We run a travelling knee-surgery service and build our own theatre equipment. I need a robot arm on a cart that holds a bone burr while the surgeon guides it by hand inside a planned boundary. We'd build 60 a year. It has to keep the burr within 1 mm of that boundary, and it must feel a push anywhere along the arm, not only at the tool. Staff must be able to push the elbow out of their way while the burr stays put.

The arm should carry 7 kg anywhere in its reach, with the tool and the cutting force included. It should reach at least 700 mm from shoulder to wrist and turn every joint at 80 degrees a second or more. The tool mount is ISO 9409-1-50-7-M6. Our burrs have plain 3 mm shanks and run at 40,000 rpm. Our infrared camera must be able to track the tool. The handpiece gets autoclaved, and the arm gets wiped and splashed, so IP54. If the power fails the arm mustn't drop, and we must be able to get the burr out of the knee at once. A pulled plug mustn't end an operation either.

The cart goes through 800 mm doorways and into small lifts, so keep it under 1.2 m long and 230 kg all in. Two people push it, then it has to stand dead still beside the table. It runs on 230 V and 1,000 W, to IEC 60601-1. Our technicians must be able to swap the backup power and the burr electronics on site without stripping the cart.

The designer's answer:

**What the knee asks of the arm**

The tool weighs about 1.5 kg, so a 7 kg payload leaves 5.5 × 9.81 = 54 N for pressing the burr. I put the load's centre 80 mm beyond the tool face. The links and drives beyond the shoulder come to about 20.5 kg, an estimate to be weighed.

**1. Seven axes, so that the elbow can move alone**

Six axes would place the burr, but then the elbow can't swing aside while the burr stays put. A seventh axis along the upper arm allows that. The arm alternates roll and bend axes, with 400 mm from shoulder to elbow and 400 mm from elbow to wrist. That gives 800 mm of reach. The tool face lies 126 mm beyond the wrist.

**2. Strain wave gears, because backlash uses up the millimetre**

A planetary reducer with 3 arcminutes of play at the shoulder would let the tool face move 0.00087 × 926 = 0.8 mm. Strain wave gears have almost none, and they leave a hollow middle for cables.

| Axis | Worst steady need, N m | Motor × ratio × 0.65, N m | Peak, N m |
|---|---|---|---|
| A1 | 54 N × 1.0 m = 54 | 1.25 × 160 → 130 | 176 |
| A2, arm level | (20.5 × 0.42 + 7 × 1.01) × 9.81 = 154 | 130 | 176 |
| A2, working pose | (20.5 × 0.31 + 7 × 0.79) × 9.81 = 117 | 130 | 176 |
| A3, A4 | (11.3 × 0.225 + 7 × 0.61) × 9.81 = 67 | 1.25 × 100 → 80 | 110 |
| A5 | about 19 | 80 | 110 |
| A6 | about 19 | 0.25 × 160 → 26 | 40 |
| A7 | 54 N × 0.184 m = 10 | 26 | 40 |

A ratio of 100 at A2 would give 80 N m and fail even in the working pose. The small wrist drive would fail at the elbow. Two drive sizes therefore cover seven joints: size 25 for A1 to A5 and size 20 for A6 and A7. A5 needs less torque, but the large drive keeps both upper links alike. The larger drive that A2 still needs ends this: it is a third size, and links 1 and 2 get wider castings of their own, 60 of each a year. A5 then keeps size 25 because it shares every part with A3's drive. The crossed roller bearings are 60 × 90 × 13 and 40 × 56 × 8.

**3. A torque sensor in every joint**

One force sensor at the wrist can't feel someone leaning on the elbow. Each drive has a four-spoked 7075-T6 disc between the gear's cup and the output flange, with two gauge bridges. Each joint also has encoders on both rotor and output.

**4. Brakes that hold, and a way out of the knee**

Spring-applied brakes hold 1.4 × 160 = 224 N m at A2, against 154 needed. A guarded button with its own battery frees A1 and A5 to A7. A2 to A4 carry the arm's weight and stay braked, so the surgeon can swing the burr out but can't lift the arm. The freed wrist can sag under the tool, so the surgeon must hold the grip meanwhile. The release must therefore also run through a contact in the grip that the surgeon's hand keeps closed; this takes two poles of the tool's cable. Still to be worked out are its place under the hand, a sealed way for its wires past the grip's bolt, and the insulation between the brakes' circuit and the handpiece. The tool's clamp lever frees the handpiece with no power at all.

**5. Cast links around cartridge drives**

The links are hollow, doubly curved and bored on crossing axes. At 60 to 120 of each a year they are sand cast in A356, mostly with 4 mm walls, and only the seats, a few faces and the holes are machined. Milling from solid would need long tools inside closed rooms. The links' ends from A1 to A5 are 136 mm across.

Upper links have a printed cover over the bend drive's screws. Beside that opening the neck is solid out to 70 mm from the bend axis, because the cover carries no load. No driver reaches behind the webs of A3 and A5, so six M10 cone-point screws wedge each of those housings in from outside, under a removable band.

**6. Cables: the bus inside, the tool cable outside**

Power and data run through the joints as twelve loose cores in a 4.5 mm bundle, clipped on both sides of every joint that it crosses, A1 to A6, so that no twist reaches a plug. The tool's cable is 10 mm thick and the wrist's tubes have an 8 mm bore, so it runs outside in ties. It also unplugs for the autoclave.

**7. A burr held close to its tip**

A 3 mm shank held only in its collet would stick out 64 mm to the ball's centre. At 10 N it bends 10 × 64³ / (3 × 200,000 × 3.98) = 1.1 mm. A ball bearing in the nose tube, 21.5 mm from the ball's centre, cuts this to about 0.12 mm. At the full 54 N it would still be 0.12 × 5.4 = 0.65 mm, so near the boundary the controller must correct for the bend or limit the force.

The burr sits in an ER8 collet on a spindle with two preloaded bearings. Four markers on the tool's own bracket have distances that all differ by at least 4 mm, so the camera can tell them apart. Dowels locate bracket, block and handpiece.

**8. A cart that stops being a cart**

Braked castors alone aren't steady enough. Half a millimetre of give on one side, over a 424 mm track, moves the shoulder 0.5 × 1,190 / 424 = 1.4 mm. Four 1,500 N screw jacks lift the wheels 3 mm off the floor, 6,000 N against 2,040 N of weight. With the arm stretched out sideways, the overturning moment about the jacks is about 98 N m. The cart's 181 kg resists with 181 × 0.205 × 9.81 = 364 N m. Two 20 mm steel plates low down are part of that.

The frame is welded S235: a 12 mm chassis, six 40 mm posts and a 15 mm top plate. The shells carry none of the arm's load.

**9. Service through three openings**

Battery unit and burr console slide out on rails through their own hatches. The controller comes out through the back door. The battery unit carries the robot through a pulled plug.

**How the pieces are made**

- Base, links, forearm and wrist head: sand cast A356, 2 mm of stock on the seats.
- Housings, flanges, shafts, clamp rings and sensors: turned 6061-T6 or 7075-T6, with seats that must run true cut in one chucking where possible.
- Arm covers: printed PA12, which needs no tool for a doubly curved shell.
- Handpiece: anodised 6061-T6 and stainless steel, for the autoclave. The adapter is acetal and insulates the tool from the arm.
- Cart shells: vacuum-formed 5 mm ABS in two halves, with 1° of draft from the middle seam.
- Hatches: laser-cut ABS. Deck: milled 6061-T6. Terminals' cover: milled from 2 mm glass-epoxy sheet.
- Bought: motors, gears, bearings, brakes, encoders, jacks, castors, electrical units and connectors.

**Order of assembly**

1. Build each drive as a cartridge, then run it in and calibrate it on the bench.
2. Screw each cartridge to the link that it moves, slide it into the link that carries it and fasten it there, threading the bus as the arm grows.
3. Close bands and covers.
4. Weld the frame; fit terminals, ballast, rails, units, jacks and castors.
5. Bolt the arm to its pedestal, then fit shells, terminals' cover, hatches, door, deck and handle.
6. Fit the tool and tie its cable.

**Check against the brief**

- 7 kg anywhere: **missed** for steady holding at full stretch. A2 needs 154 N m against 130 continuous, so it holds for a short time or on its brake. A2 must get a larger drive, good for 171 N m continuously in case the links weigh a fifth more than estimated: (1.2 × 20.5 × 0.42 + 7 × 1.01) × 9.81 = 171. What it, its bigger castings and the sensing pedestal add must together fit into the 12 kg left below 230 kg. Met by estimate in the working pose, with 117 N m; the margin is thin, so the links must be weighed.
- Reach 700 mm: met, 800 mm.
- 80°/s: met as drawn, 98°/s at the slowest joints; A2's larger drive must reach 80°/s too.
- Elbow free to move: the seventh axis allows it; how still the burr stays is to be tested.
- Feels a push anywhere: missed at the fixed base; at the shoulder, where a push straight at A1's axis turns no joint; and at the elbow, for a push straight along the upper arm. Elsewhere the sensitivity is to be tested. The pedestal must become a six-axis force sensor, and a soft lip must replace the silicone between base and deck, which would carry part of a push past it. That covers all three gaps; what stiffness it costs is to be tested.
- Burr within 1 mm, and tracking by the camera: to be tested together.
- Standing still: on four jacks with the wheels clear; stiffness to be tested.
- Pulled plug: the 1,500 VA battery unit takes over; how long it lasts is to be tested.
- Tool mount and 3 mm shank: met. 40,000 rpm: motor rated for it; balance and heat to be tested.
- Autoclave and IP54: to be tested.
- Power failure: the brakes hold the arm, met as drawn; the brake in A2's larger drive must hold more than 171 N m. The burr comes out by the clamp lever; how quickly is to be tested. The release button is missed: until the grip has its contact, the freed wrist can sag with nobody holding it.
- 800 mm doorway: met, with the arm folded, as it stands about 2.25 m high upright with its tool. The shells are 504 mm wide, and about 640 mm with a castor swung out and the cable loop hanging.
- Length 1.2 m: met, 1,020 mm over the handle.
- Two people to push it: to be tested; they share one bar 440 mm long.
- 230 kg: not yet sure. The estimate is 208 kg, a piece-by-piece sum comes nearer 218 kg, and A2's larger drive and the sensing pedestal come on top, so each cart must be weighed.
- 1,000 W: met by sum, to be measured at the plug. In steady use arm, burr and fans take 48 V × 9.4 A + 24 V × 8.5 A = 655 W, or 655 / 0.85 = 771 W from the mains. For a second the arm could draw 20 A, which would take (48 × 20 + 204) / 0.85 = 1,369 W. The controller therefore holds the arm, brakes and logic included, to 10 A while the burr is enabled and, without the burr's 192 W, to 14 A otherwise, and the battery unit charges with no more than 90 W: (48 × 10 + 204) / 0.85 + 90 = 895 W. How much liveliness this costs the arm is to be tested.
- IEC 60601-1: to be tested. Two mains terminals behind the battery's hatch stay live until the battery unit is switched off, so that hatch is screwed shut. Behind it a fixed insulating plate covers the terminals' screws, and it stays on while the battery is swapped.
- Service on site: met, no shell comes off.

The model that follows doesn't yet have the grip's contact, A2's larger drive with its castings, or the sensing pedestal with its soft lip. All three hold up its release.

design.py (build123d, millimetres) builds the pieces and their assembly, and ends with product, the parts list, where each made piece names the folder of its shop programs. Its other words: bodies: what moves as one, the first standing still; joins: how the copies of a body hold; joints: a tree, each at 0 in the pose drawn; stops: copies that meet at the end of a range; couples: gears, screws, belts and cables; followers: pushed along until they touch; cables: drawn only; order: each copy with the way it comes from, and how far; show: about six seconds of the product at work; yearly: how many are made in a year; spec: the ratings, loads, sizes and flows of such a product; drives: what moves each axis; tools: tool points with their payload; tolerances: datums, sizes and fits that matter, by piece. Part 1 of 5:

FILE: design.py
"""Cart-mounted orthopaedic robot: a seven-axis torque-sensing arm that holds a bone burr."""

import math
from bisect import bisect
from functools import cache, partial
from itertools import accumulate
from types import SimpleNamespace

from build123d import *


# ---------------------------------------------------------------- axes
MOUNT_Z = 850  # the arm's mounting face above the floor
BASE_H, LOWER_L, UPPER_L = 157.5, 182.5, 217.5  # mounting face to A1's seam; a roll seam to the next bend axis; a bend axis to the next roll seam
NOSE_L, FLANGE_L = 95, 31  # wrist centre to A7's seam, and on to the tool face
WRIST_Y = 61  # A6's seam beside the wrist centre
SEAM = 0.5  # each link stops this short of a seam
POSE = (14, 45.5, 1, 85, 12, -51.5, 31)  # A1 to A7, from upright
RANGE = (170, 120, 170, 120, 170, 120, 175)
SPEED = (98, 98, 100, 130, 140, 180, 180)
RATIO = (160, 160, 100, 100, 100, 160, 160)
PEAK = (176, 176, 110, 110, 110, 40, 40)
RATED = (130, 130, 80, 80, 80, 26, 26)  # motor x ratio x 0.65, or what the reducer bears on average if that is less

# ---------------------------------------------------------------- links
# A row is one section of a link: its inner point (y, z), its outer point (y, z), its half width, how full it is at the inner
# and at the outer point (2: an ellipse), and the share of the way at which it is widest. The sections fan round from seam to seam.
LINK_R, WALL, COVER_WALL = 68, 4, 2.5
GASKET, GASKET_SQUEEZE = 1.5, 0.3  # the gap between a cover and its cast rim
UPPER = ((68, 217, -68, 217, 68, 2, 2, .5), (68, 186, -68, 186, 68, 2, 2, .5), (63, 152, -71, 144, 65, 2.1, 2, .5), (48, 121, -81, 98, 60, 2.1, 2.1, .52),
         (25, 98, -95, 44, 58, 2, 2.5, .55), (4, 84, -101, -12, 62, 2, 2.8, .53), (-7, 75, -86, -51, 66, 2.1, 2.6, .5), (-6, 69, -44, -66, 68, 2, 2.1, .5),
         (-SEAM, 68, -SEAM, -68, 68, 2, 2, .5))
LOWER = ((68, 182, -68, 182, 68, 2, 2, .5), (66, 152, -69, 152, 66, 2, 2, .5), (56, 124, -75, 118, 62, 2.2, 2, .5), (40, 103, -85, 80, 56, 2.1, 2.1, .54),
         (22, 90, -95, 36, 57, 2, 2.3, .55), (3, 82, -99, -10, 63, 2, 2.5, .53), (-7, 75, -84, -49, 67, 2.1, 2.4, .5), (-6, 69, -44, -66, 68, 2, 2.1, .5),
         (-SEAM, 68, -SEAM, -68, 68, 2, 2, .5))
FOREARM = ((-68, SEAM, 68, SEAM, 68, 2, 2, .5), (-66, 28, 69, 24, 66, 2, 2, .5), (-50, 56, 73, 46, 60, 2, 2, .5), (-14, 73, 78, 64, 50, 2.1, 2.1, .5),
           (26, 84, 83, 82, 39, 2.3, 2.3, .5), (52, 102, 88, 104, 35, 2.3, 2.3, .5), (61, 122, 93, 128, 40, 2.4, 2.4, .4), (57, 150, 97, 152, 50, 2.7, 2.5, .27),
           (55, 182, 98, 182, 55, 2.8, 2.5, .24), (55, 208, 96, 208, 49, 2.8, 2.5, .24), (55, 227, 89, 227, 32, 2.8, 2.4, .27), (57, 237, 76, 237, 10, 2.5, 2.2, .35))
FOREARM_CORE = ((-56, 36, 62, 36, 57, 2, 2, .5), (-42, 53, 68, 48, 53, 2, 2, .5), (-10, 67, 73, 63, 44, 2.1, 2.1, .5), (30, 80, 78, 82, 33, 2.3, 2.3, .5),
                (57, 100, 83, 104, 27, 2.3, 2.3, .5), (69, 120, 87, 126, 19, 2.4, 2.4, .5), (78, 146, 92, 146, 12, 3, 3, .5), (79, 176, 92, 176, 12, 3, 3, .5))
DUCT_MOUTH = SimpleNamespace(inner=23, outer=42, angle=45, corner=5, deep=7)  # milled through the seat of A6's flange into the cored duct
HEAD = ((45, 94.5, -45, 94.5, 45, 2, 2, .5), (49, 78, -50, 72, 49, 2, 2, .5), (52, 66, -59, 38, 55, 2.1, 2.3, .5), (54, 60, -66, -2, 60, 2.3, 2.8, .5),
        (55, 57, -54, -40, 62, 2.4, 2.7, .5), (56, 55, -16, -59, 61, 2.3, 2.3, .5), (58, 54, 26, -60, 58, 2.1, 2, .5), (WRIST_Y - SEAM, 53, WRIST_Y - SEAM, -53, 53, 2, 2, .5))
ROLL_DEPTH, BEND_DEPTH, A6_DEPTH, A7_DEPTH = 30, 44.5, 17, 20  # how far a drive's output face lies inside the link that it moves
RING, STOCK, SPOT = 10, 2, 1.5  # the ring that a drive turns, machining stock, and the depth of spot faces
UPPER_SEAM = ((-32, -90), (-32, 50), (-41, 92), (-56, 119), (-90, 139))  # the cover's edge, seen from the side (y, z)
NECK_FLOOR, NECK_R = 70, 62  # beside the cover the upper link is solid this far from the bend axis, and runs into its side walls with that radius
HEAD_SEAM = ((33, -90), (33, 28), (14, 60), (-22, 79), (-70, 86))
UPPER_SCREWS = ((0, -50, 117), (51, -30.5, 28), (-51, -30.5, 28), (0, -30.5, -59))  # the seats of the cover's screws
HEAD_SCREW, HEAD_LUGS = (0, -43, 60), SimpleNamespace(y=4, r=52.5, angle=122, width=9, thick=5.5)  # one screw from the side, and two toward A6's axis
COVER_BOSS, COVER_BORE, COVER_GRIP, COVER_WASHER = 8.4, 6, 3, (3.1, 5.6, 0.5)
BAND_W, BAND_T, BAND_GAP, BAND_SCREW_ANGLE = 29.5, 3, 0.5, 6
# z, front, back, half width, front and back corner radius
BASE_PLANS = ((0, 128, 100, 123, 112, 75), (18, 127, 99, 122, 111, 74), (119, 106, 90, 93, 64, 24), (124, 102, 87, 90, 62, 24), (BASE_H - SEAM, 69, 69, 69, 68, 68))
BASE_WALLS, BASE_FLANGE, BASE_OPENING, BASE_BOSS, BASE_PCD = (4, 4, 4.5, 5), 6.5, 122, (23, 16), 170
PLUG_PLATE, PLUG_PLATE_PCD, PLUG_AT = (146, 2), 132, (22, 0)
TOOL_CABLE, TIE_W, TIE_T = 10, 7, 1.2
# Where the tool's cable is held: the middle and tilt of the tie round the link, the place and tilt of the cable, and the place of the tie's head.
SHOULDER_TIE, WRIST_TIE = ((0, -22, 92), 10, (62, -38, 89), 10, (-59, -22, 92)), ((0, 70, 104), 3, (0, 95, 105), 3, (-38, 72, 104))
ELBOW_TIE = ((0, -25, 84), -10, (-61, -46, 87), 30, (60, -24, 84))
TOOL_FACE = SimpleNamespace(outer=90, d=63, pcd=50, pilot=31.5, pin=6, rise=6, recess=6, edge=2.5)  # ISO 9409-1-50-7-M6
FLANGE_NECK = (88.5, 6.5)  # the sunk ring next to A7's seam: diameter, and where it ends

# ---------------------------------------------------------------- screws: head diameter and height, key, clearance hole, counterbore, pitch
THREADS = {2: (3.8, 2, 1.5, 2.4, 4.2, .4), 2.5: (4.5, 2.5, 2, 2.9, 5, .45), 3: (5.5, 3, 2.5, 3.4, 5.8, .5), 4: (7, 4, 3, 4.5, 7.5, .7), 5: (8.5, 5, 4, 5.5, 9.5, .8),
           6: (10, 6, 5, 6.6, 11, 1), 8: (13, 8, 6, 9, 14, 1.25), 10: (16, 10, 8, 11, 17, 1.5), 12: (18, 12, 10, 13.5, 20, 1.75), 16: (24, 16, 14, 17.5, 26, 2)}


# ---------------------------------------------------------------- joint drives
def joint_sizes(**sizes):
    """The sizes of one drive, with its levels. The output face is z = 0 and the motor lies below."""
    s = SimpleNamespace(**sizes)
    s.z_clamp = -s.flange_t - s.gap
    s.z_race = s.z_clamp - s.clamp_t
    s.z_front = s.z_race - s.pilot - 0.15  # the clamp ring presses on the bearing, clear of the housing
    s.z_seat = s.z_race - s.race_w
    s.z_split = s.z_race - s.spigot
    s.z_rim = s.z_seat - s.lip
    s.z_cup = s.z_rim - 1
    s.z_ring = s.z_cup - s.cup_l
    s.z_wave = s.z_ring - s.ring_w
    s.z_back = s.z_wave + 2.5
    s.z_wall = s.z_wave - 0.5
    s.z_mount = s.z_wall - 1 - s.ball_w
    s.z_web = s.z_mount - s.web
    s.z_stack = s.z_mount - 1 - s.coil
    s.z_tail = s.z_stack - s.stack - s.coil - 1
    s.z_end = s.z_tail - s.plug
    s.z_brake = s.z_end - s.seat_t
    s.z_ball = s.z_brake + 1 + s.spring[3]
    s.z_rear = s.z_brake - s.brake_l
    s.z_steady = s.z_rear + 2.5
    s.z_board = s.z_rear - STANDOFF
    s.lug_h, s.lug_r = s.gap - 0.5, (s.clamp[2] - THREADS[s.clamp[0]][0]) / 2 - 0.4  # the stop lugs pass inside the clamp ring's screws
    return s


STANDOFF, BOARD_D, BOARD_BORE, BOARD_PCD, BOARD_T = 6, 58, 12, 50, 1.6
POST_L = 5  # a board stands on posts, and on shims that are picked to set its read heads 0.4 off their rings
BOARD_PLUGS = {"motor": 0, "bus 1": 90, "bus 2": 180, "brake": 255, "release": 286}  # the angles at which their mouths stand on the rim
SENSOR_PLUG, AUX_PLUG, SENSOR_PLUG_R, GAUGE_ANGLE = 270, 0, 7.5, 180  # the sensor lead's plugs, which face the bore; where the gauges' wires come up
READERS = ((11, 180), (18.5, 180))  # radius and angle of the output's and the motor's read head
AUX_D, AUX_BORE, AUX_PCD, AUX_T, AUX_WIRE_R, AUX_RECESS, WASHER_T = 38, 12, 28, 1, 12, (41, 3.5), 0.3
FIT, CAST_FIT = 0.04, 0.1  # play of a turned pilot and of one in a casting
BEARING_GRIP, BEARING_PLAY = 0.01, 0.02  # a ball bearing's tight ring and its sliding one
RING_GRIP = 0.03  # an encoder ring on its seat
LUG_ROOT = 2  # the radius at the root of a stop lug
SHIM, LEAD_ANGLE = 0.15, 30  # the friction shims on both faces of a torque sensor; where the motor's leads come out
DRAW = 0.3  # a cone-point screw stands this far beside its seat, so that it draws the piece along
STOP_BLOCK = SimpleNamespace(inner=25.5, outer=30.5, angle=20, sunk=2.1, high=5, corner=1.5, play=0.05)  # slides in A7's clamp ring
BUS_D, NOTCH_L = 4.5, 9  # the bundle of the bus's loose cores; the distance between the centres of the round ends of the notch for the motor's leads
POWER_CORE, SIGNAL_CORE, BUS_PITCH, RELEASE_PITCH = 1.3, 0.8, 2, 1.5  # fine-stranded 0.5 and 0.14 mm2 in ETFE; the pitches of their plugs
BUS_CLIP = SimpleNamespace(width=6.4, thick=0.8, offset=6.5, washer=(2.7, 6, 0.5))  # offset: from the bundle to the screw
WEDGED_GROOVE = -34  # the upper edge of the O-ring's groove on A3 and A5, ahead of their cone screws
# finger: the angle that the moving stop lug takes up; stops: where a roll axis and a bend axis meet their stops
# spring: the wave washer's bore, outside, sheet, working height and squeeze; o_ring: cord, and the groove's width and upper edge
# tube: outside, bore, ends, and the encoder ring's seat; steady: outside, width and name of the tube's bearing; notch: width and radius
# clip: radius and angle of the post for the bus's clip on the output flange
BIG = joint_sizes(
    size=25, web=6, flange_d=122, flange_t=5.5, gap=3.5, clamp_t=4, pilot=1.5, housing_d=105, z_seal=-23, seal_w=6, z_radial=-45, z_aux=0,
    race=(60, 74, 90), race_w=13, spigot=8, lip=3, hub_d=66, relief_d=81, relief_l=15, cup_room=67, window=(19, 23), spoke=6, foil=(17, 22),
    cup_d=63.5, cup_l=22, boss=(20, 40, 5), ring_d=85, ring_w=10, ball=(30, 42), ball_w=7, ball_name=6806, key=10, shaft_bore=17,
    gear={100: "108 N m on average, 67 at 2000 rpm", 160: "high-torque grade, 140 N m on average, 229 at the peak"},
    tail=(28, 26, 25), tube=(16, 12, 15, 14), steady=(21, 4, 6702),
    stator=(70, 51, 40), stack=18, coil=5, rim=2, can_d=80, plug=2, seat_t=4, brake_l=15, wire=1.3, lead=5.5, notch=(10, 43.5),
    finger=7, stops=(173, 121), spring=(35, 41.6, 0.6, 1, 0.6), o_ring=(1.5, 2, -48), dowel=(4, 8, 3.3), clip=(26.5, 112.5),
    # screws: thread, length, circle, count, first angle
    out=(4, 12, 114, 12, 15), clamp=(3, 12, 97.5, 12, 0), sensor=(4, 20, 53, 8, 0), cup=(5, 12, 30, 8, 22.5), ring=(4, 16, 75, 12, 15), wave=(3, 10, 23.5, 4, 0),
    motor=(4, 12, 95, 3, 15), mount=(5, 25, 95, 6, 0), brake=(2.5, 16, 75, 3, 0), sensor_sink=8, brake_sink=8, radial=(10, 16, 103.8, 6, 30),
    grams=dict(race=(173, 127), gear=(210, 84, 126), motor=(161, 110, 112), ball=(14, 10), steady=(2, 1.5), brake=(292, 30), seal=9), torque=(1.25, 1.4, 24.3), preload=200)
# The small drive has no motor screws: those of its circular spline go through the motor housing too.
SMALL = joint_sizes(
    size=20, web=4, flange_d=85, flange_t=4, gap=3, clamp_t=3, pilot=1, housing_d=72, z_seal=-11.5, seal_w=5, z_radial=None, z_aux=-2,
    race=(40, 47.5, 56), race_w=8, spigot=5, lip=2.5, hub_d=45, relief_d=48.5, relief_l=2.5, cup_room=53, window=(12, 14.5), spoke=4, foil=(11, 14),
    cup_d=50.8, cup_l=8, boss=(13, 26, 2.5), ring_d=70, ring_w=6, ball=(20, 27), ball_w=4, ball_name=6704, key=6, shaft_bore=12,
    gear={160: "short cup, 34 N m on average, 64 at the peak"},
    tail=(19.5, 18, 17.5), tube=(11, 8, 10, 9.4), steady=(15, 4, 6700),
    stator=(50, 35, 26), stack=8, coil=4, rim=1.6, can_d=58, plug=1.5, seat_t=2, brake_l=9, wire=1.1, lead=5, notch=(8, 31.5),
    finger=20, stops=(179, 124), spring=(23.4, 26.8, 0.4, 0.7, 0.4), o_ring=(1, 1.4, -22.6), dowel=(3, 6, 2.4), clip=(24, 105),
    out=(3, 8, 79, 6, 0), clamp=(2, 8, 67, 12, 15), sensor=(3, 14, 34.5, 6, 0), cup=(3, 8, 19, 6, 30), ring=(3, 14, 62, 12, 15), wave=(2, 6, 16, 4, 0),
    motor=None, mount=(3, 8, 66, 6, 0), brake=(2, 10, 54, 3, 0), sensor_sink=6, brake_sink=5, radial=None,
    grams=dict(race=(35, 26), gear=(70, 18, 45), motor=(40, 43, 32), ball=(3.5, 2.5), steady=(1.1, 0.8), brake=(95, 10), seal=4), torque=(0.25, 0.4, 5.5), preload=70)

# ---------------------------------------------------------------- tool: z runs out of the tool face, the burr points along y, the grip along -x
ADAPTER = SimpleNamespace(d=76, front=66, straight=22, length=35, skirt=5.5, sink=9, lever_z=23)
TONGUE = SimpleNamespace(wide=18, long=50, deep=20, corner=4.5, cut=7, mouth=1.5, lead=2, play=0.03)  # two cut corners let it in one way only
INSERT = SimpleNamespace(thread=8, d=12, length=20, sunk=7)  # the steel thread for the clamping lever
BRACKET = SimpleNamespace(width=32, under=-12, root=18, tip=5, end=118, screws=9, frame_x=-3, frame_screws=5.5, frame_dowels=12.5)
FLUTES, FLUTE_W, FLUTE_DEEP = (((-6, 68), (-6, 104)), ((9, 70), (3, 104))), 6, 2  # in both sides of the bracket (x, z)
PIECE_X, PIECE_Z, BODY_D = -47, 79, 40  # the handpiece's axis and diameter
BODY = SimpleNamespace(rear=-110, step=-62, taper=(48, 56), front=70, rear_d=35, front_d=34, bore=16, recess=(24, 4), flat=18, seat=-2, catch=58, set_screw=20)
BODY_RINGS, BODY_RING = (-90, -83), (1, 0.5)  # the grooves round its tail: where they start; width and depth
BLOCK = SimpleNamespace(start=-16, end=36, width=26)
DOWEL, UPPER_DOWELS, LOWER_DOWELS = (4, 8), ((11, 8.5), (-11, -8.5)), (0, 30)  # from the block into the bracket and into the handpiece
SLIP_HOLE = 4.03  # anodising closes it by 0.02
GRIP = SimpleNamespace(y=10, rake=19, length=106, width=38, thick=28, edge=3, lug=(42, 30), switch_x=-83, sink=44, screw=(-86, 17), butt_screw=(-151, -9), travel=1.5)
BURR_MOTOR, MOTOR_SEAL = (22, 52, 3, 6), (1.5, 42, 44)  # diameter, length, shaft and its length; the O-ring's cord and the edges of its groove
NOSE = ((11, 50.5), (11, 70), (12, 70), (12, 88), (9.5, 90))  # radius, y
NOSE_TUBE, TUBE_FLATS = (NOSE[-1], (9.5, 106), (9, 112), (5, 124), (5, 160)), (14, 117.5, 8)  # its spanner flats: across, middle and width
NOSE_JOINT = SimpleNamespace(pilot=16.5, land=2, thread=16, pitch=0.75, relief=(14.9, 1.2), length=6.5)
BURR = SimpleNamespace(shank=3, play=0.03, ball=6, rear=96, tip=178, bearing=152)
SPINDLE_BEARING, SPINDLE_SPRING = (6, 12, 4), (9.4, 11.8, 0.25, 0.35, 0.15)  # MR126, and its wave washer of 20 N
SPINDLE = SimpleNamespace(bearings=(70, 90), thread=(5, 0.5), relief=(4.3, 0.9), nut=(8, 2.7), neck=7.8, head=95.3, flats=(8, 98, 2.5), face=107, gap=0.2)
COLLET = SimpleNamespace(gauge=8, taper=8, head=8.5, cone=30, length=13.5, proud=3.7, thread=(10, 0.75), nut=(12, 100, 111))  # ER8, DIN 6499; nut: across, from, to
LOCK_RING = SimpleNamespace(thread=14, pitch=1, bore=10.6, length=6.5, nose=(12.6, 2.2), slot=(1.5, 1.2))
COUPLING = SimpleNamespace(d=10, hub=5, between=5, jaw=(2.5, 50, 4.5), flats=2.4)  # jaw: inner radius, angle, length; flats: across those of both shafts
PLUG_L, BEND_RELIEF = 44, SimpleNamespace(radius=45, angle=42, root=15, end=11.5)
# The tape round the tool's cable; the radius, angle and side of the bend that leads there from the relief, and of that from the elbow's tie
CABLE_WRAP = SimpleNamespace(d=12.5, length=20, bend=(30, 70, 55), elbow=(40, 9))
# All six distances between the markers differ by 4 or more, so that the camera tells them apart.
MARKERS, MARKER_D, FRAME_T, FRAME_BAR = ((26, -32), (-40, -42), (-36, 15), (6, 26)), 26, 4, 7

# ---------------------------------------------------------------- cart: its back
SHELL_T, SHELL_FOOT = 5, 118
DRAFT = 1  # the walls lean from the middle seam so that the shells leave their tools
CART_FRONT = SimpleNamespace(x=-256, half=232, top=843, radius=42, brow=(-237, 824))
CART_REAR = SimpleNamespace(nose=-300, back=640, half=252, top=884, radius=25, through=(142, 820), slope=57, facet=18, crown=(196, 872, 24), heel=(620, 862))
NOTCH = (204, 102)
SEAM_SEAL = SimpleNamespace(width=8, lip=1, grip=0.2)  # an H-section takes the edges of both shells
CAPS_X, CAP_TILT, CAP = (-100, 138), 12, (8, 14)  # the plugs beside the deck: how far round the edge they stand; hole and head
HATCH = SimpleNamespace(corner=10, rim=18, thick=3, tape=(6, 2), gap=1.3, screws=11, insert=6)
OPENINGS = {1: ((345, 298), (380, 270)), -1: ((325, 353), (480, 380))}  # middle and size of the console's and of the battery's
DOOR = SimpleNamespace(half=115, top=646, crease=30, screws=range(136, 656, 173))  # the controller's opening in the back, which runs down through the foot
STAYS_X, STAY_Y, STAY_L, STAY_WASHER = (367, 570), 40, 65, (5, 14, 4)  # pillars that tie the top of each shell to the frame
DECK = SimpleNamespace(front=-183, back=156, half=190, foot=840.5, relief=844, top=860, collar=869, corner=14, edge=8, screws=(-168, -22, 22, 134), screw_y=165, sink=9)
CHASSIS = SimpleNamespace(x0=-220, x1=620, z=131, t=12, corner=20, screws=(-150, 200, 550))
TOP = SimpleNamespace(x0=-190, x1=600, half=182, z=795, t=15, windows=((255, 190), (470, 170)), window_w=250)
POST, POSTS_X, POST_Y = (40, 3), (-130, 120, 570), 158
PEDESTAL, SPACER_D = (200, 142), 12
CASTORS_X, CASTOR_Y, CASTOR = (-55, 455), 212, SimpleNamespace(wheel=100, tread=32, trail=36, race=50, stem=25, high=128, pedal=(92, 28, 4))
JACKS_X, JACK_Y, JACK_SCREWS = (-178, 578), 205, (6, 20, 64, 3, 90)
JACK = SimpleNamespace(d=40, above=150, below=70, flange=(80, 8), leg=25, foot=50, pad=3, stroke=40)
BALLAST = SimpleNamespace(x=-75, length=260, width=270, t=20, bolt_y=115)
HANDLE = SimpleNamespace(x=700, y=150, length=440, section=(20, 32, 8), post=20, bore=10, sink=14)
UNITS = {"Controller": ((330, 0), (500, 190, 483)), "Battery unit": ((345, 165), (370, 90, 260)), "Burr console": ((345, -165), (300, 90, 220)),
         "Isolation transformer": ((-75, 0), (200, 190, 130)), "Jack control": ((70, -212), (220, 56, 110)), "Release supply": ((50, 212), (160, 56, 110))}
# Battery and console slide out over the sills of their hatches on two rails each. A hook takes the rear flange of the unit's foot, and two screws the front one.
ON_RAILS, RAILS_X = ("Battery unit", "Burr console"), (210, 480)
RAIL = SimpleNamespace(y=102, length=142, high=22, thick=16, lead=3, hook=(16, 9), slot=(8, 4), notch=(90, 12), bolts=(28, 132), screw=117)  # from its inner end
UNIT_FOOT, UNIT_HANDLE, PANEL_SUNK = SimpleNamespace(rear=10, front=18, thick=3.5), SimpleNamespace(length=120, high=35, bar=8, inset=60), 3
# Buttons on the top (shell, x) and fittings on the sides (shell, x, z); 1 is the near shell.
BUTTONS, BUTTON_Y = (("Emergency stop", 1, 520), ("Emergency stop", -1, 520), ("Brake release", 1, 450), ("Start button", -1, 450)), 105
FITTINGS = {"Tool socket": (1, 470, 640), "Jack switch": (-1, 190, 600), "Main switch": (-1, 280, 600), "Foot switch socket": (-1, 370, 600), "Data socket": (-1, 420, 600)}
INLET_AT, FAN_AT = (470, 680), (90, 724)
INLET = SimpleNamespace(cut=(27.5, 47.5, 2), flange=(31, 51.5, 3), screws=20, behind=24, tabs=8, pins_y=-13.5, switch_y=14)  # IEC 60320 C14
VENT_D, VENT_PITCH = 10, 13
CLIPS_X, CLIP_Y, TOOTHED_T = (370, 0), 140, 0.6
EARTH_X, EARTHS_Y = 530, (150, 170)  # the frame's earth studs: the inlet's and the terminal rail's
# The mains terminals stand on an upright rail over the battery and face its hatch. x, z: the rail's middle; the rest is measured from there
TERMINAL_PLATE = SimpleNamespace(x=410, z=490, ahead=85, high=110, t=5, corner=5, studs=43.5, clamps=72, clamp_pitch=32, sheath=57)
TERMINAL_COVER = SimpleNamespace(length=100, width=60, t=2, corner=5, pillar=50)  # it stands on pillars that also hold the rail
# Its row from the top; the pairs of that row that are bridged; and for each lead its side (1: the rear), the level of its clamp and its cores' terminals
TERMINAL_ROW, BRIDGED = ("PE", "N", "L", "PE", "N", "L", "PE", "N", "L", "PE"), ((4, 7), (5, 8))
MAINS_LEADS = {"Battery unit": (-1, 1, (0, 1, 2)), "Burr console": (-1, 0, (3, 4, 5)), "Jack control": (-1, -1, (6, 7, 8)),
               "Main switch": (1, 0, (1, 2, 4, 5)), "Controller": (1, -1, (6, 7, 8))}
MAINS_CORE, MAINS_LAY = 2.4, 2  # a core of 1.5 mm2, and the radius at which it lies in its sheath
SWITCH_POLES, SWITCH_TAIL = 5.8, 25  # the radius of the main switch's four terminals, and how far behind them its lead is stripped

# ---------------------------------------------------------------- the cart's fans, cable clamps and terminals, as sold
FAN_S = 120  # side of the square frame
FAN_T = 25  # depth of the frame
FAN_P = 105  # pitch of the four screw holes
FAN_HOLE = 4.3  # screw hole
FAN_FL = 4  # thickness of each of the two flanges
FAN_BORE = 115.6  # air duct's inner diameter
FAN_HUB = 42  # rotor hub's diameter
FAN_BLADES = 7  # blades
FAN_ARMS = 4  # struts that hold the motor
FAN_ARM = 3.4  # depth of the struts
FAN_WIRE = 1.5  # lead's outer diameter
P_CLIP_D = 8  # diameter of the cable, pipe or hose that it holds
P_CLIP_W = 12  # width of the steel band
P_CLIP_T = 0.8  # thickness of the band
P_CLIP_LINER = 1.5  # thickness of the rubber under the band
P_CLIP_BEND = 1.5  # inner radius of the upper leg's bend
P_CLIP_HOLE = 5.3  # screw hole
P_CLIP_HX = 12.5  # from the bundle's axis to the screw
P_CLIP_END = 18.5  # from the bundle's axis to the legs' end
P_CLIP_RUN = 4.7  # straight rubber on the lower leg
P_CLIP_ARC = 281  # how far the rubber goes round the loop
P_CLIP_WIDE = 14.4  # width over the rubber
RING_TERMINAL_HOLE = 5.3  # hole in the ring
RING_TERMINAL_B = 9.5  # ring's outer diameter
RING_TERMINAL_T = 0.8  # ring thickness
RING_TERMINAL_F = 7.3  # from the stud's axis to the sleeve
RING_TERMINAL_H = 10.5  # sleeve length
RING_TERMINAL_BARREL = 4.0  # barrel's outer diameter; its bore is BARREL - 2 T
RING_TERMINAL_BARRELL = 4.8  # barrel length
RING_TERMINAL_SLEEVE = 4.9  # sleeve diameter before crimping
DIN_RAIL = SimpleNamespace(length=100, wide=35, web=27, high=7.5, t=1, slot=(18, 5.2), pitch=25)  # TH 35-7.5, IEC 60715
DIN_FOOT = SimpleNamespace(across=47.7, under=2, lips=32, play=0.2)  # of all that sits on the rail; heights count from the rail's back
DIN_TERMINAL = SimpleNamespace(width=5.2, shoulder=39, nose=33.4, high=49.5, mouth=(2.6, 8, 8), mouth_z=25, screw=(3.5, 10), screws=12)
END_PLATE_T, END_STOP = 2.2, SimpleNamespace(width=9.5, high=35, screw=(3, 20), nut=18)  # nut: where the screw's thread ends
BRIDGE = SimpleNamespace(span=3, back=(3, 5), pin=(2, 12), shafts=2.5)  # span: in terminals; back and pin: thickness and height; shafts: from the row's middle
CLINCH_STUD = (5, 12)

UP, DOWN = (Align.CENTER, Align.CENTER, Align.MIN), (Align.CENTER, Align.CENTER, Align.MAX)
FLIP = Rot(180, 0, 0)


# ================================================================ features
def polar(r, angle, z=0):
    return r * math.cos(math.radians(angle)), r * math.sin(math.radians(angle)), z


def circle_of(screws, z=0):
    """The places of a circle of screws."""
    _, _, pcd, count, first = screws
    return [Pos(*polar(pcd / 2, first + k * 360 / count, z)) for k in range(count)]


def outward(r, angle, z):
    """A place on a round wall, with its z pointing outward."""
    return Rot(0, 0, angle) * Pos(r, 0, z) * Rot(0, 90, 0)


def broken(points):
    """An outline whose corners (a, b, chamfer) are cut off."""
    out = []
    for k, p in enumerate(points):
        if len(p) == 2:
            out.append(p)
            continue
        for q in (points[k - 1], points[(k + 1) % len(points)]):
            t = p[2] / math.dist(p[:2], q[:2])
            out.append((p[0] + (q[0] - p[0]) * t, p[1] + (q[1] - p[1]) * t))
    return out


def half_section(points):
    """The sketch of a round piece's half section, from its corners (r, z)."""
    return Face(Wire.make_polygon([(r, 0, z) for r, z in broken(points)]))


def ring_section(bore, outside, z0, z1, edge=0):
    """The corners of a plain ring."""
    c = (edge,) if edge else ()
    return [(bore / 2, z0, *c), (outside / 2, z0, *c), (outside / 2, z1, *c), (bore / 2, z1, *c)]


def ring_sector(r0, r1, middle, width, corner=LUG_ROOT):
    """A flat part of a ring, width degrees about the angle middle, with the round corners that a mill leaves."""
    inner, outer = ([polar(r, middle + k * width / 2) for k in (-1, 0, 1)] for r in (r0, r1))
    sector = Face(Wire([Edge.make_three_point_arc(*outer), Edge.make_line(outer[2], inner[2]), Edge.make_three_point_arc(*inner[::-1]), Edge.make_line(inner[0], outer[0])]))
    return sector.fillet_2d(corner, sector.vertices())


def holes(kind, d, depth, places, sink=0, thread=None):
    """Holes that run down from their places. kind: tap (d: the thread), clear (for that screw; sink: its counterbore), drill, flat, ream, countersunk,
    or cone (the seat of a cone point)."""
    return SimpleNamespace(kind=kind, d=d, depth=depth, places=list(places), sink=sink, thread=thread)


def tapped(d, length, places):
    """Blind threads for screws that go in by length: tapped 1.6 pitches and drilled 3.5 pitches deeper."""
    return holes("tap", d, length + 3.5 * THREADS[d][5], places, thread=length + 1.6 * THREADS[d][5])


def cone_seats(d, places):
    """Seats of 90 degrees for cone-point screws that stand DRAW beside them."""
    return holes("cone", d + 2 * DRAW, d / 2, places)


def cone_pilot(h):
    return round(0.3 * h.d, 1)


def bores(*sets):
    """What those sets of holes take away."""
    out = []
    for h in sets:
        r = (THREADS[h.d][3] if h.kind in ("clear", "countersunk") else h.d) / 2
        side = [(r, -h.depth), (r, 0.5)]
        if h.thread:
            core = r - THREADS[h.d][5] / 2
            side = [(core, -h.depth), (core, -h.thread), (r, -h.thread), (r, 0.5)]
        if h.sink:
            side = [(r, -h.depth), (r, -h.sink), (THREADS[h.d][4] / 2, -h.sink), (THREADS[h.d][4] / 2, 0.5)]
        if h.kind == "countersunk":
            side = [(r, -h.depth), (r, r - 1.12 * h.d), (1.12 * h.d + 0.5, 0.5)]
        if h.kind == "cone":
            side = [(cone_pilot(h) / 2, -h.depth), (cone_pilot(h) / 2, cone_pilot(h) / 2 - r), (r + 0.5, 0.5)]
        point = side[0][0] * {"tap": 0.36, "drill": 0.36, "ream": 0.36, "cone": 0.6}.get(h.kind, 0)
        tool = Solid.revolve(half_section([(0, -h.depth - point), *side, (0, 0.5)]), 360, Axis.Z)
        out += [place * tool for place in h.places]
    return out


def turned(section, *sets):
    """A round piece from its half section, with its holes."""
    with BuildPart() as piece:
        revolve(half_section(section), Axis.Z)
        if sets:
            add(bores(*sets), mode=Mode.SUBTRACT)
    return piece.part


def round_body(place, *steps):
    """Stacked cylinders (diameter, from, to) about the z of a place."""
    side = [p for d, z0, z1 in steps for p in ((d / 2, z0), (d / 2, z1))]
    return place * Solid.revolve(half_section([(0, side[0][1]), *side, (0, side[-1][1])]), 360, Axis.Z)


def block(x0, x1, y0, y1, z0, z1):
    return Solid.make_box(x1 - x0, y1 - y0, z1 - z0, Plane((x0, y0, z0)))


def section(y0, z0, y1, z1, half, n0, n1, mid):
    """The two sides of one section of a link."""
    a, b = Vector(0, y0, z0), Vector(0, y1, z1)
    centre, points, ways = a + (b - a) * mid, [], []
    for end, n, way in ((a, n0, 1), (b, n1, -1)):
        turns = [k * math.pi / 200 for k in range(101)][::way]
        fine = [centre + (end - centre) * round(math.cos(t), 9) ** (2 / n) + Vector(half * math.sin(t) ** (2 / n), 0, 0) for t in turns]
        run = [0, *accumulate((q - p).length for p, q in zip(fine, fine[1:]))]
        for s in (run[-1] * k / 6 for k in range(6)):
            i = bisect(run, s) - 1
            points.append(fine[i] + (fine[i + 1] - fine[i]) * ((s - run[i]) / (run[i + 1] - run[i])))
        ways.append(Vector(way * run[-1] / 6, 0, 0))
    points.append(b)
    mirrored = [Vector(-p.X, p.Y, p.Z) for p in points[::-1]]
    return [Edge.make_spline(side, ends, parameters=list(range(13)), scale=False) for side, ends in ((points, ways), (mirrored, ways[::-1]))]


def even(rows, count):
    """Rows at even steps on a smooth curve through the given ones: a loft through uneven sections bulges."""
    steps = [(math.dist(a[:2], b[:2]) + math.dist(a[2:4], b[2:4])) / 2 for a, b in zip(rows, rows[1:])]
    rates = [[(v - u) / h for u, v in zip(a, b)] for a, b, h in zip(rows, rows[1:], steps)]
    slopes = [rates[0], *([(p * k + q * h) / (h + k) for p, q in zip(a, b)] for a, b, h, k in zip(rates, rates[1:], steps, steps[1:])), rates[-1]]
    out = []
    for i in range(count):
        s, k = i * sum(steps) / (count - 1), 0
        while k < len(steps) - 1 and s > steps[k]:
            s, k = s - steps[k], k + 1
        t, h = s / steps[k], steps[k]
        out.append([(1 + 2 * t) * (1 - t) ** 2 * a + t * (1 - t) ** 2 * h * p + t * t * (3 - 2 * t) * b + t * t * (t - 1) * h * q
                    for a, b, p, q in zip(rows[k], rows[k + 1], slopes[k], slopes[k + 1])])
    return out


@cache
def skin(rows, wall=0, count=32):
    """The smooth body through those rows; with wall, the room inside it."""
    turn = math.copysign(1, (rows[0][1] - rows[1][1]) * (rows[0][2] - rows[0][0]))
    rows, sections = even(rows, count), []
    for k, r in enumerate(rows):
        before, after = rows[max(k - 1, 0)], rows[min(k + 1, count - 1)]
        across, ends = Vector(r[2] - r[0], r[3] - r[1]), []
        for i, way in ((0, 1), (2, -1)):
            normal = Vector(before[i + 1] - after[i + 1], after[i] - before[i]).normalized() * (turn * way)
            inward = normal if 0 < k < count - 1 else across.normalized() * way
            ends += [r[i] + wall * inward.X, r[i + 1] + wall * inward.Y]
        sections.append(section(*ends, r[4] - wall, *r[5:]))
    sides = [Shell.make_loft([Wire([pair[k]]) for pair in sections]).face() for k in (0, 1)]
    return Solid(Shell([*sides, Face(Wire(sections[0])), Face(Wire(sections[-1]))])).fix()


def cover_side(seam, gap=0, reach=90):
    """All that lies on the cover's side of a seam, gap away from it."""
    points = [Vector(-reach, y - gap, z - gap * k / 4) for k, (y, z) in zip((0, 0, 1, 3, 4), seam)]
    far = [Vector(-reach, -130, points[-1].Z), Vector(-reach, -130, points[0].Z)]
    corners = [points[-1], *far, *points[:2]]
    curve = Edge.make_spline(points[1:], tangents=[Vector(0, 0, 1), (points[-1] - points[-2]).normalized()])
    return Solid.extrude(Face(Wire([*(Edge.make_line(a, b) for a, b in zip(corners, corners[1:])), curve])), (2 * reach, 0, 0))


# ================================================================ the arm's castings and covers
# Where each drive's output face lies, in the coordinates of the casting.
BASE_DRIVE = Pos(0, 0, BASE_H + ROLL_DEPTH)
LOWER_ROLL, LOWER_BEND = Pos(0, 0, LOWER_L - ROLL_DEPTH) * FLIP, Pos(0, -BEND_DEPTH, 0) * Rot(90, 0, 0)
UPPER_ROLL, UPPER_BEND = Pos(0, 0, UPPER_L + ROLL_DEPTH), Pos(0, BEND_DEPTH, 0) * Rot(-90, 0, 0)
FOREARM_ROLL, FOREARM_BEND = Pos(0, 0, ROLL_DEPTH), Pos(0, WRIST_Y + A6_DEPTH, LOWER_L) * Rot(-90, 0, 0)
HEAD_ROLL, HEAD_BEND = Pos(0, 0, NOSE_L + A7_DEPTH), Pos(0, WRIST_Y + A6_DEPTH, 0) * Rot(-90, 0, 180)
TOWARD_COVER = Rot(90, 0, 0)
UPPER_SEATS = [Pos(*p) * TOWARD_COVER for p in UPPER_SCREWS]
HEAD_SEATS = [Pos(*HEAD_SCREW) * TOWARD_COVER, *(Rot(0, way * HEAD_LUGS.angle, 0) * Pos(0, HEAD_LUGS.y, HEAD_LUGS.r) for way in (1, -1))]


def pocket(s, place, depth, less=0, past=3):
    """The recess that takes an output flange, with the opening behind it; less: as cored."""
    opening, behind = (s.out[2] - 12, RING + 1) if s is BIG else (AUX_RECESS[0] + 14, 12)
    return round_body(place, (s.flange_d - 2 * less, -depth - past, -less), (opening, -less, behind))


def socket(s, place, depth, less=0, past=3):
    """The bore that takes a gear housing, with the hole in the web; less: as cored."""
    return round_body(place, (s.can_d + 1 - 2 * less, s.z_web - 3, s.z_mount + less), (s.housing_d - 2 * less, s.z_mount + less, past - depth))


def lead_in(d, place, z, way):
    """The chamfer at the mouth of a bore."""
    return place * Solid.revolve(half_section([(0, z - 0.8 * way), (d / 2, z - 0.8 * way), (d / 2 + 1, z + 0.2 * way), (0, z + 0.2 * way)]), 360, Axis.Z)


def flange_dowel(s, z=0):
    """The dowel that clocks an output flange stands between two of its screws."""
    _, _, pcd, count, first = s.out
    return Pos(*polar(pcd / 2, first - 180 / count, z))


def output_holes(s, place):
    """The threads for an output flange, and the hole for the dowel that clocks it."""
    d, length, in_flange = s.dowel
    return [tapped(s.out[0], s.out[1] - s.flange_t, [place * p * FLIP for p in circle_of(s.out)]), holes("ream", d, length - in_flange + 0.8, [place * flange_dowel(s) * FLIP])]


def web_holes(s, place):
    """Holes for the screws into a gear housing, spot-faced or countersunk on the cast side of the web."""
    places = [place * p * FLIP for p in circle_of(s.mount, s.z_web)]
    return holes("clear", s.mount[0], s.web + 1, places, sink=SPOT) if s is BIG else holes("countersunk", s.mount[0], s.web + 1, places)


def notch_ends(s, place):
    return [(place * Rot(0, 0, LEAD_ANGLE) * Pos(s.notch[1], way * NOTCH_L / 2, s.z_mount)).position for way in (1, -1)]


def lead_notch(s, place):
    """The notch in a web through which the loops of the motor's leads pass."""
    with BuildPart() as notch:
        with BuildSketch(Plane(place * Rot(0, 0, LEAD_ANGLE) * Pos(s.notch[1], 0, s.z_mount))):
            SlotCenterToCenter(NOTCH_L, s.notch[0], rotation=90)
        extrude(amount=-s.web - 3)
    return notch.part


def brake_notch(place):
    """The small brake is as wide as its board, so the loop of its lead has a notch too."""
    return holes("flat", SMALL.notch[0], SMALL.web + 3, [place * Pos(*polar(SMALL.notch[1], LEAD_ANGLE - BOARD_PLUGS["brake"], SMALL.z_mount))])


def spot_faces(seats):
    """The flats for a cover's bosses."""
    return holes("flat", 10, 12, [p * Pos(0, 0, 12) for p in seats])


@cache
def lower_room():
    """The cored room of links 1 and 3."""
    rings = [round_body(LOWER_ROLL, (150, -ROLL_DEPTH - 2, RING)), round_body(LOWER_BEND, (132, -BEND_DEPTH - 20, RING))]
    return skin(LOWER, WALL).cut(*rings).fuse(pocket(BIG, LOWER_ROLL, ROLL_DEPTH, STOCK), pocket(BIG, LOWER_BEND, BEND_DEPTH, STOCK))


LOWER_HOLES = output_holes(BIG, LOWER_ROLL) + output_holes(BIG, LOWER_BEND)


def make_lower_link():
    with BuildPart() as link:
        add(skin(LOWER))
        add(lower_room(), mode=Mode.SUBTRACT)
        for place, depth in ((LOWER_ROLL, ROLL_DEPTH), (LOWER_BEND, BEND_DEPTH)):
            add([pocket(BIG, place, depth), lead_in(BIG.flange_d, place, SEAM - depth, -1)], mode=Mode.SUBTRACT)
        add(bores(*LOWER_HOLES), mode=Mode.SUBTRACT)
    return link.part


@cache
def upper_room():
    """The cored room of links 2 and 4."""
    rings = [round_body(UPPER_ROLL, (150, BIG.z_web, 0)), round_body(UPPER_BEND, (132, BIG.z_web - 0.5, 0))]
    x, y, z = UPPER_SCREWS[0]
    lug = block(x - 7, x + 7, y - 30, y + 7.5, z - 7, z + 24)
    neck = block(-80, 80, -130, 80, 0, NECK_FLOOR + NECK_R).cut(round_body(Pos(0, 0, NECK_FLOOR + NECK_R) * TOWARD_COVER, (2 * NECK_R, -140, 140)))
    return skin(UPPER, WALL).cut(*rings, lug).cut(neck).fuse(socket(BIG, UPPER_ROLL, ROLL_DEPTH, STOCK), socket(BIG, UPPER_BEND, BEND_DEPTH, STOCK))


BAND_Z, BAND_R = UPPER_L - SEAM - BAND_W / 2, LINK_R - BAND_T
RADIAL_ANGLES = [BIG.radial[4] + k * 360 / BIG.radial[3] for k in range(BIG.radial[3])]
BAND_ANGLES = (BAND_SCREW_ANGLE, 180 - BAND_SCREW_ANGLE)
UPPER_HOLES = [web_holes(BIG, UPPER_BEND), spot_faces(UPPER_SEATS), tapped(3, 4.5, UPPER_SEATS),
               holes("tap", BIG.radial[0], 14, [UPPER_ROLL * outward(BAND_R, a, BIG.z_radial - DRAW) for a in RADIAL_ANGLES]),
               tapped(3, 5, [outward(BAND_R, a + half, BAND_Z) for a in BAND_ANGLES for half in (0, 180)])]


def make_upper_link():
    with BuildPart() as link:
        add(skin(UPPER))
        add(upper_room(), mode=Mode.SUBTRACT)
        add(cover_side(UPPER_SEAM), mode=Mode.SUBTRACT)
        revolve(half_section(ring_section(2 * BAND_R, 150, BAND_Z - BAND_W / 2 - 0.3, UPPER_L)), Axis.Z, mode=Mode.SUBTRACT)  # the band's seat
        for place, depth in ((UPPER_ROLL, ROLL_DEPTH), (UPPER_BEND, BEND_DEPTH)):
            add([socket(BIG, place, depth), lead_in(BIG.housing_d, place, -SEAM - depth, 1), lead_notch(BIG, place)], mode=Mode.SUBTRACT)
        add(bores(*UPPER_HOLES), mode=Mode.SUBTRACT)
    return link.part


@cache
def forearm_room():
    """The cored room of link 5: a cup, and a duct through the neck to the wrist."""
    duct = skin(FOREARM_CORE).cut(round_body(FOREARM_ROLL, (150, -5, RING)))
    return duct.fuse(pocket(BIG, FOREARM_ROLL, ROLL_DEPTH, STOCK), pocket(SMALL, FOREARM_BEND, A6_DEPTH, STOCK, 8))


FOREARM_HOLES = output_holes(BIG, FOREARM_ROLL) + output_holes(SMALL, FOREARM_BEND)
WRIST_SWING = 132  # the circle that is faced for the wrist head


def make_forearm():
    with BuildPart() as link:
        add(skin(FOREARM))
        add(forearm_room(), mode=Mode.SUBTRACT)
        add(round_body(FOREARM_BEND, (WRIST_SWING, -A6_DEPTH - 10, SEAM - A6_DEPTH)), mode=Mode.SUBTRACT)
        for s, place, depth in ((BIG, FOREARM_ROLL, ROLL_DEPTH), (SMALL, FOREARM_BEND, A6_DEPTH)):
            add([pocket(s, place, depth), lead_in(s.flange_d, place, SEAM - depth, -1)], mode=Mode.SUBTRACT)
        mouth = ring_sector(DUCT_MOUTH.inner, DUCT_MOUTH.outer, 90, DUCT_MOUTH.angle, DUCT_MOUTH.corner)
        extrude(FOREARM_BEND * mouth, DUCT_MOUTH.deep, dir=(0, 1, 0), mode=Mode.SUBTRACT)
        add(bores(*FOREARM_HOLES), mode=Mode.SUBTRACT)
    return link.part

def under_cover():
    """What stands under the wrist's cover: the ring that carries A7's drive, and the lugs for the cover's screws."""
    (x, y, z), half = HEAD_SCREW, HEAD_LUGS.width / 2
    ring = round_body(HEAD_ROLL, (84, SMALL.z_web, 0)).fuse(block(x - 3.5, x + 3.5, y - STOCK, y + 6, z - 3.5, z + 17))
    return ring, *(seat * block(-half, half, -5, 36, -HEAD_LUGS.thick, STOCK) for seat in HEAD_SEATS[1:])


@cache
def head_room(opening):
    """The cored room of the wrist head, with that opening for the cover."""
    room = skin(HEAD, WALL).cut(round_body(HEAD_BEND, (140, SMALL.z_web - 0.5, 0)), round_body(HEAD_ROLL, (130, SMALL.z_web, 0)))
    room = room.fuse(opening).cut(*under_cover())
    return room.fuse(socket(SMALL, HEAD_ROLL, A7_DEPTH, STOCK), socket(SMALL, HEAD_BEND, A6_DEPTH, STOCK))


HEAD_HOLES = [web_holes(SMALL, HEAD_BEND), web_holes(SMALL, HEAD_ROLL), brake_notch(HEAD_BEND), brake_notch(HEAD_ROLL), spot_faces(HEAD_SEATS[:1]),
              holes("tap", 3, 7, HEAD_SEATS[:1]), holes("tap", 3, HEAD_LUGS.thick + 1, HEAD_SEATS[1:])]


def make_wrist_head():
    with BuildPart() as head:
        add(skin(HEAD))
        add(head_room(cover_side(HEAD_SEAM)), mode=Mode.SUBTRACT)
        for place, depth in ((HEAD_ROLL, A7_DEPTH), (HEAD_BEND, A6_DEPTH)):
            add([socket(SMALL, place, depth), lead_in(SMALL.housing_d, place, -SEAM - depth, 1), lead_notch(SMALL, place)], mode=Mode.SUBTRACT)
        add([seat * block(-6, 6, -6, 6, 0, STOCK + 1) for seat in HEAD_SEATS[1:]], mode=Mode.SUBTRACT)  # the lugs' flats
        add(bores(*HEAD_HOLES), mode=Mode.SUBTRACT)
    return head.part


@cache
def cover_shell(rows):
    return skin(rows).cut(skin(rows, COVER_WALL).cut(block(-99, 99, -120, 99, rows[0][1] - 2, 250), block(-99, 99, rows[-1][0] - 10, 99, -99, 250)))


def cover(rows, seam, places):
    """A cover is the link's own skin beyond the seam, with a sunk boss for each screw."""
    with BuildPart() as shell:
        add(cover_shell(rows))
        add(cover_side(seam, GASKET), mode=Mode.INTERSECT)
        for place in places:
            add(round_body(place, (COVER_BOSS, 0, 140)) & skin(rows, COVER_WALL / 2))
        add([round_body(place, (3.4, -1, COVER_GRIP), (COVER_BORE, COVER_GRIP, 140)) for place in places], mode=Mode.SUBTRACT)
    return shell.part


def gasket(rows, seam):
    """The bead on a casting's rim. It cures under its cover, set on shims, and the cover then squeezes it by as much"""
    with BuildPart() as bead:
        add(cover_shell(rows))
        add(cover_side(seam).cut(cover_side(seam, GASKET + GASKET_SQUEEZE, 95)), mode=Mode.INTERSECT)
    return bead.part


def make_link_cover():
    return cover(UPPER, UPPER_SEAM, UPPER_SEATS)


def make_wrist_cover():
    return cover(HEAD, HEAD_SEAM, HEAD_SEATS)


BAND_HOLES = [holes("countersunk", 3, BAND_T + 1, [outward(LINK_R, a, 0) for a in BAND_ANGLES])]


def make_band_half():
    with BuildPart() as band:
        start = Rot(0, 0, math.degrees(BAND_GAP / 2 / LINK_R)) * half_section(ring_section(2 * BAND_R, 2 * LINK_R, -BAND_W / 2, BAND_W / 2))
        revolve(start, Axis.Z, 180 - math.degrees(BAND_GAP / LINK_R))
        add(bores(*BAND_HOLES), mode=Mode.SUBTRACT)
    return band.part


def cable_eye(place):
    """The loop that goes round the tool's cable."""
    return round_body(place, (TOOL_CABLE + 0.4 + 2 * TIE_T, -TIE_W / 2, TIE_W / 2)), round_body(place, (TOOL_CABLE + 0.4, -20, 20))


def cable_tie(rows, middle, tilt, eye, lean, head):
    loop, bore = cable_eye(Pos(*eye) * Rot(lean, 0, 0))
    with BuildPart() as tie:
        add(skin(rows, -TIE_T - 0.2) & Pos(*middle) * Rot(tilt, 0, 0) * block(-80, 80, -80, 80, -TIE_W / 2, TIE_W / 2))
        add([loop, Pos(*head) * block(-7, 7, -5, 5, -5, 5)])
        add([skin(rows, -0.2), bore], mode=Mode.SUBTRACT)
    return tie.part


def base_plan(z, front, back, half, front_r, back_r, less=0):
    """The base's outline at one height."""
    with BuildSketch(Plane.XY.offset(z)) as plan:
        with Locations(((back - front) / 2, 0)):
            Rectangle(front + back - 2 * less, 2 * (half - less))
        fillet(plan.vertices().group_by(Axis.X)[0], front_r - less)
        fillet(plan.vertices().group_by(Axis.X)[-1], back_r - less)
    return plan.sketch.face()


@cache
def base_skin():
    return Solid.make_loft([base_plan(*p).outer_wire() for p in BASE_PLANS], ruled=True)


BASE_BOLTS, BASE_PINS, PLUG_SCREWS = (10, 70, BASE_PCD, 4, 45), (6, 16, BASE_PCD, 2, 90), (3, 6, PLUG_PLATE_PCD, 3, 0)


@cache
def base_room():
    """The cored room of the base, under the cup that carries A1's drive."""
    plans = [(BASE_FLANGE, *BASE_PLANS[1][1:]), BASE_PLANS[1], BASE_PLANS[2], (BASE_PLANS[4][0] - 9, *BASE_PLANS[4][1:])]
    room = Solid.make_loft([base_plan(*p, wall).outer_wire() for p, wall in zip(plans, BASE_WALLS)], ruled=True)
    cup = round_body(BASE_DRIVE, (BIG.housing_d + 12, BIG.z_web, 0))
    bosses = [round_body(p, (BASE_BOSS[0], 0, BASE_BOSS[1])) for p in circle_of(BASE_BOLTS)]
    return room.cut(cup, *bosses).fuse(socket(BIG, BASE_DRIVE, ROLL_DEPTH, STOCK), round_body(Pos(), (BASE_OPENING, -3, BASE_FLANGE + 1)))


BASE_HOLES = [web_holes(BIG, BASE_DRIVE), holes("tap", 10, BASE_BOSS[1] + 1, [p * FLIP for p in circle_of(BASE_BOLTS)]),
              holes("ream", 6, 11, [circle_of(BASE_PINS)[0] * FLIP]),
              holes("tap", 3, BASE_FLANGE - PLUG_PLATE[1] + 1, [p * FLIP for p in circle_of(PLUG_SCREWS, PLUG_PLATE[1])])]


def pin_slot():
    """The second dowel only clocks the base, so it stands in a slot."""
    with BuildSketch() as slot, Locations(circle_of(BASE_PINS)[1]):
        SlotOverall(BASE_PINS[0] + 2, BASE_PINS[0] + 0.06, rotation=BASE_PINS[4])
    return slot.sketch.face()


def make_base():
    with BuildPart() as base:
        add(base_skin())
        add(base_room(), mode=Mode.SUBTRACT)
        add([socket(BIG, BASE_DRIVE, ROLL_DEPTH), lead_in(BIG.housing_d, BASE_DRIVE, -SEAM - ROLL_DEPTH, 1), lead_notch(BIG, BASE_DRIVE)], mode=Mode.SUBTRACT)
        Cylinder(PLUG_PLATE[0] / 2 + 0.5, PLUG_PLATE[1], align=UP, mode=Mode.SUBTRACT)
        extrude(pin_slot(), BASE_FLANGE + 1, mode=Mode.SUBTRACT)
        add(bores(*BASE_HOLES), mode=Mode.SUBTRACT)
    return base.part


def make_connector_plate():
    with BuildPart() as plate:
        with BuildSketch():
            Circle(PLUG_PLATE[0] / 2)
            with Locations(PLUG_AT):
                Circle(11.25, mode=Mode.SUBTRACT)
            with Locations(circle_of(PLUG_SCREWS)):
                Circle(1.8, mode=Mode.SUBTRACT)
        extrude(amount=PLUG_PLATE[1])
    return plate.part


TOOL_SCREWS, TOOL_THREADS = (6, 35, TOOL_FACE.pcd, 4, 45), circle_of((6, 0, TOOL_FACE.pcd, 8, 0), FLANGE_L)
TOOL_FLANGE = [(SMALL.flange_d / 2, SEAM, 0.4), (FLANGE_NECK[0] / 2, SEAM, 0.3), (FLANGE_NECK[0] / 2, FLANGE_NECK[1]), (TOOL_FACE.outer / 2, FLANGE_NECK[1], 0.3),
               (TOOL_FACE.outer / 2, FLANGE_L - TOOL_FACE.rise, TOOL_FACE.edge), (TOOL_FACE.d / 2, FLANGE_L - TOOL_FACE.rise),
               (TOOL_FACE.d / 2, FLANGE_L, 0.4), (TOOL_FACE.pilot / 2, FLANGE_L, 0.4), (TOOL_FACE.pilot / 2, FLANGE_L - TOOL_FACE.recess), (0, FLANGE_L - TOOL_FACE.recess),
               (0, A7_DEPTH + AUX_RECESS[1]), (AUX_RECESS[0] / 2, A7_DEPTH + AUX_RECESS[1]), (AUX_RECESS[0] / 2, A7_DEPTH), (SMALL.flange_d / 2, A7_DEPTH)]
SHOULDER_T = FLANGE_L - TOOL_FACE.rise - A7_DEPTH
TOOL_FLANGE_HOLES = [holes("tap", SMALL.out[0], SHOULDER_T + 1, [p * FLIP for p in circle_of(SMALL.out, A7_DEPTH)]),
                     holes("ream", SMALL.dowel[0], SHOULDER_T + 1, [flange_dowel(SMALL, A7_DEPTH) * FLIP]),
                     holes("tap", 6, FLANGE_L - A7_DEPTH + 1, TOOL_THREADS[1:]), holes("ream", TOOL_FACE.pin, FLANGE_L - A7_DEPTH + 1, TOOL_THREADS[:1])]


def make_tool_flange():
    return turned(TOOL_FLANGE, *TOOL_FLANGE_HOLES)


# ================================================================ the pieces of a joint drive, in two sizes
def from_below(places):
    return [p * FLIP for p in places]


def sensor_pin(s, z):
    return Pos(*polar(s.sensor[2] / 2, 180 / s.sensor[3], z))


AUX_SCREWS, BOARD_SCREWS = (2, 5, AUX_PCD, 2, 90), (2.5, 5, BOARD_PCD, 4, LEAD_ANGLE - 45)


def output_flange(s):
    """Section and holes of the flange that turns in the crossed roller bearing, with a rib for the moving stop lug."""
    recess, rib, face = s.z_split + s.spigot / 2, -s.flange_t - s.lug_h, s.z_split + SHIM
    well = [(AUX_RECESS[0] / 2, s.z_aux), (AUX_RECESS[0] / 2, 0, 0.3)] if s.z_aux else []  # the auxiliary board lies sunk under the tool flange's recess
    section = [(s.tube[2] / 2 + 0.02, s.z_aux, 0.3), *well, (s.flange_d / 2 - CAST_FIT / 2, 0, 0.5), (s.flange_d / 2 - CAST_FIT / 2, -s.flange_t, 0.3),
               (s.lug_r, -s.flange_t), (s.lug_r, rib), (s.hub_d / 2, rib),
               (s.hub_d / 2, s.z_race), (s.race[0] / 2, s.z_race), (s.race[0] / 2, face, 0.5), (s.window[1] - 0.2, face), (s.window[1] - 0.2, recess),
               (s.tube[2] / 2 + 0.02, recess, 0.3)]
    post = [Pos(*polar(*s.clip))]
    return section, [holes("clear", s.out[0], s.flange_t + 1, circle_of(s.out)), holes("clear", s.sensor[0], 1 - s.z_split, circle_of(s.sensor), s.sensor_sink),
                     holes("ream", 3, s.key / 2 + 0.8, [sensor_pin(s, face) * FLIP]), holes("ream", s.dowel[0], s.dowel[2] + 0.7, [flange_dowel(s)]),
                     tapped(2, 3.7, circle_of(AUX_SCREWS, s.z_aux)), holes("drill", 2.5, 1 + s.z_aux - recess, [Pos(*polar(AUX_WIRE_R, GAUGE_ANGLE, s.z_aux))]),
                     tapped(2.5, 4, post) if s is BIG else holes("tap", 2.5, s.flange_t + 1, post)]


def clamp_ring(s, ribbed=True):
    """The ring on the outer race, with a rib for the fixed stop lug."""
    inner, low, rib = s.race[1] / 2 + 0.8, s.z_race - s.pilot, s.z_clamp + s.lug_h
    top = [(inner, rib), (s.lug_r, rib), (s.lug_r, s.z_clamp)] if ribbed else [(inner, s.z_clamp)]
    section = [*top, (s.housing_d / 2 - 0.3, s.z_clamp, 0.3), (s.housing_d / 2 - 0.3, low, 0.3), (s.race[2] / 2 + FIT / 2, low, 0.3),
               (s.race[2] / 2 + FIT / 2, s.z_race), (inner, s.z_race)]
    return section, [holes("clear", s.clamp[0], s.z_clamp - low + 1, circle_of(s.clamp, s.z_clamp))]


def beside_finger(s):
    """What is milled off a flange's rib: radii, middle and angle."""
    return s.hub_d / 2, s.lug_r + 3.5, 180, 360 - s.finger


def finger_way(s, bend):
    """What is milled off a clamp ring's rib: the way in which the flange's lug travels."""
    return s.race[1] / 2 - 2.7, s.lug_r + 3.5, 0, 2 * s.stops[bend] + s.finger


def lugged(drawing, sector, z0, z1):
    with BuildPart() as piece:
        add(turned_from(drawing))
        extrude(Pos(0, 0, z0) * ring_sector(*sector), z1 - z0, dir=(0, 0, 1), mode=Mode.SUBTRACT)
    return piece.part


def stop_flange(s):
    return lugged(output_flange(s), beside_finger(s), -s.flange_t - s.lug_h, -s.flange_t)


def stop_ring(s, bend):
    return lugged(clamp_ring(s), finger_way(s, bend), s.z_clamp, s.z_clamp + s.lug_h)


# A7 turns too far to leave room for two strong lugs, so its flange pushes a loose block to the end of a slot.
BLOCK_TRAVEL = SMALL.stops[0] - 180 + (SMALL.finger + STOP_BLOCK.angle) / 2
STOP_SLOT = (STOP_BLOCK.inner, STOP_BLOCK.outer, 180, STOP_BLOCK.angle + 2 * BLOCK_TRAVEL, STOP_BLOCK.corner)
STOP_OUTLINE = (STOP_BLOCK.inner + STOP_BLOCK.play, STOP_BLOCK.outer - STOP_BLOCK.play, 180, STOP_BLOCK.angle, STOP_BLOCK.corner)
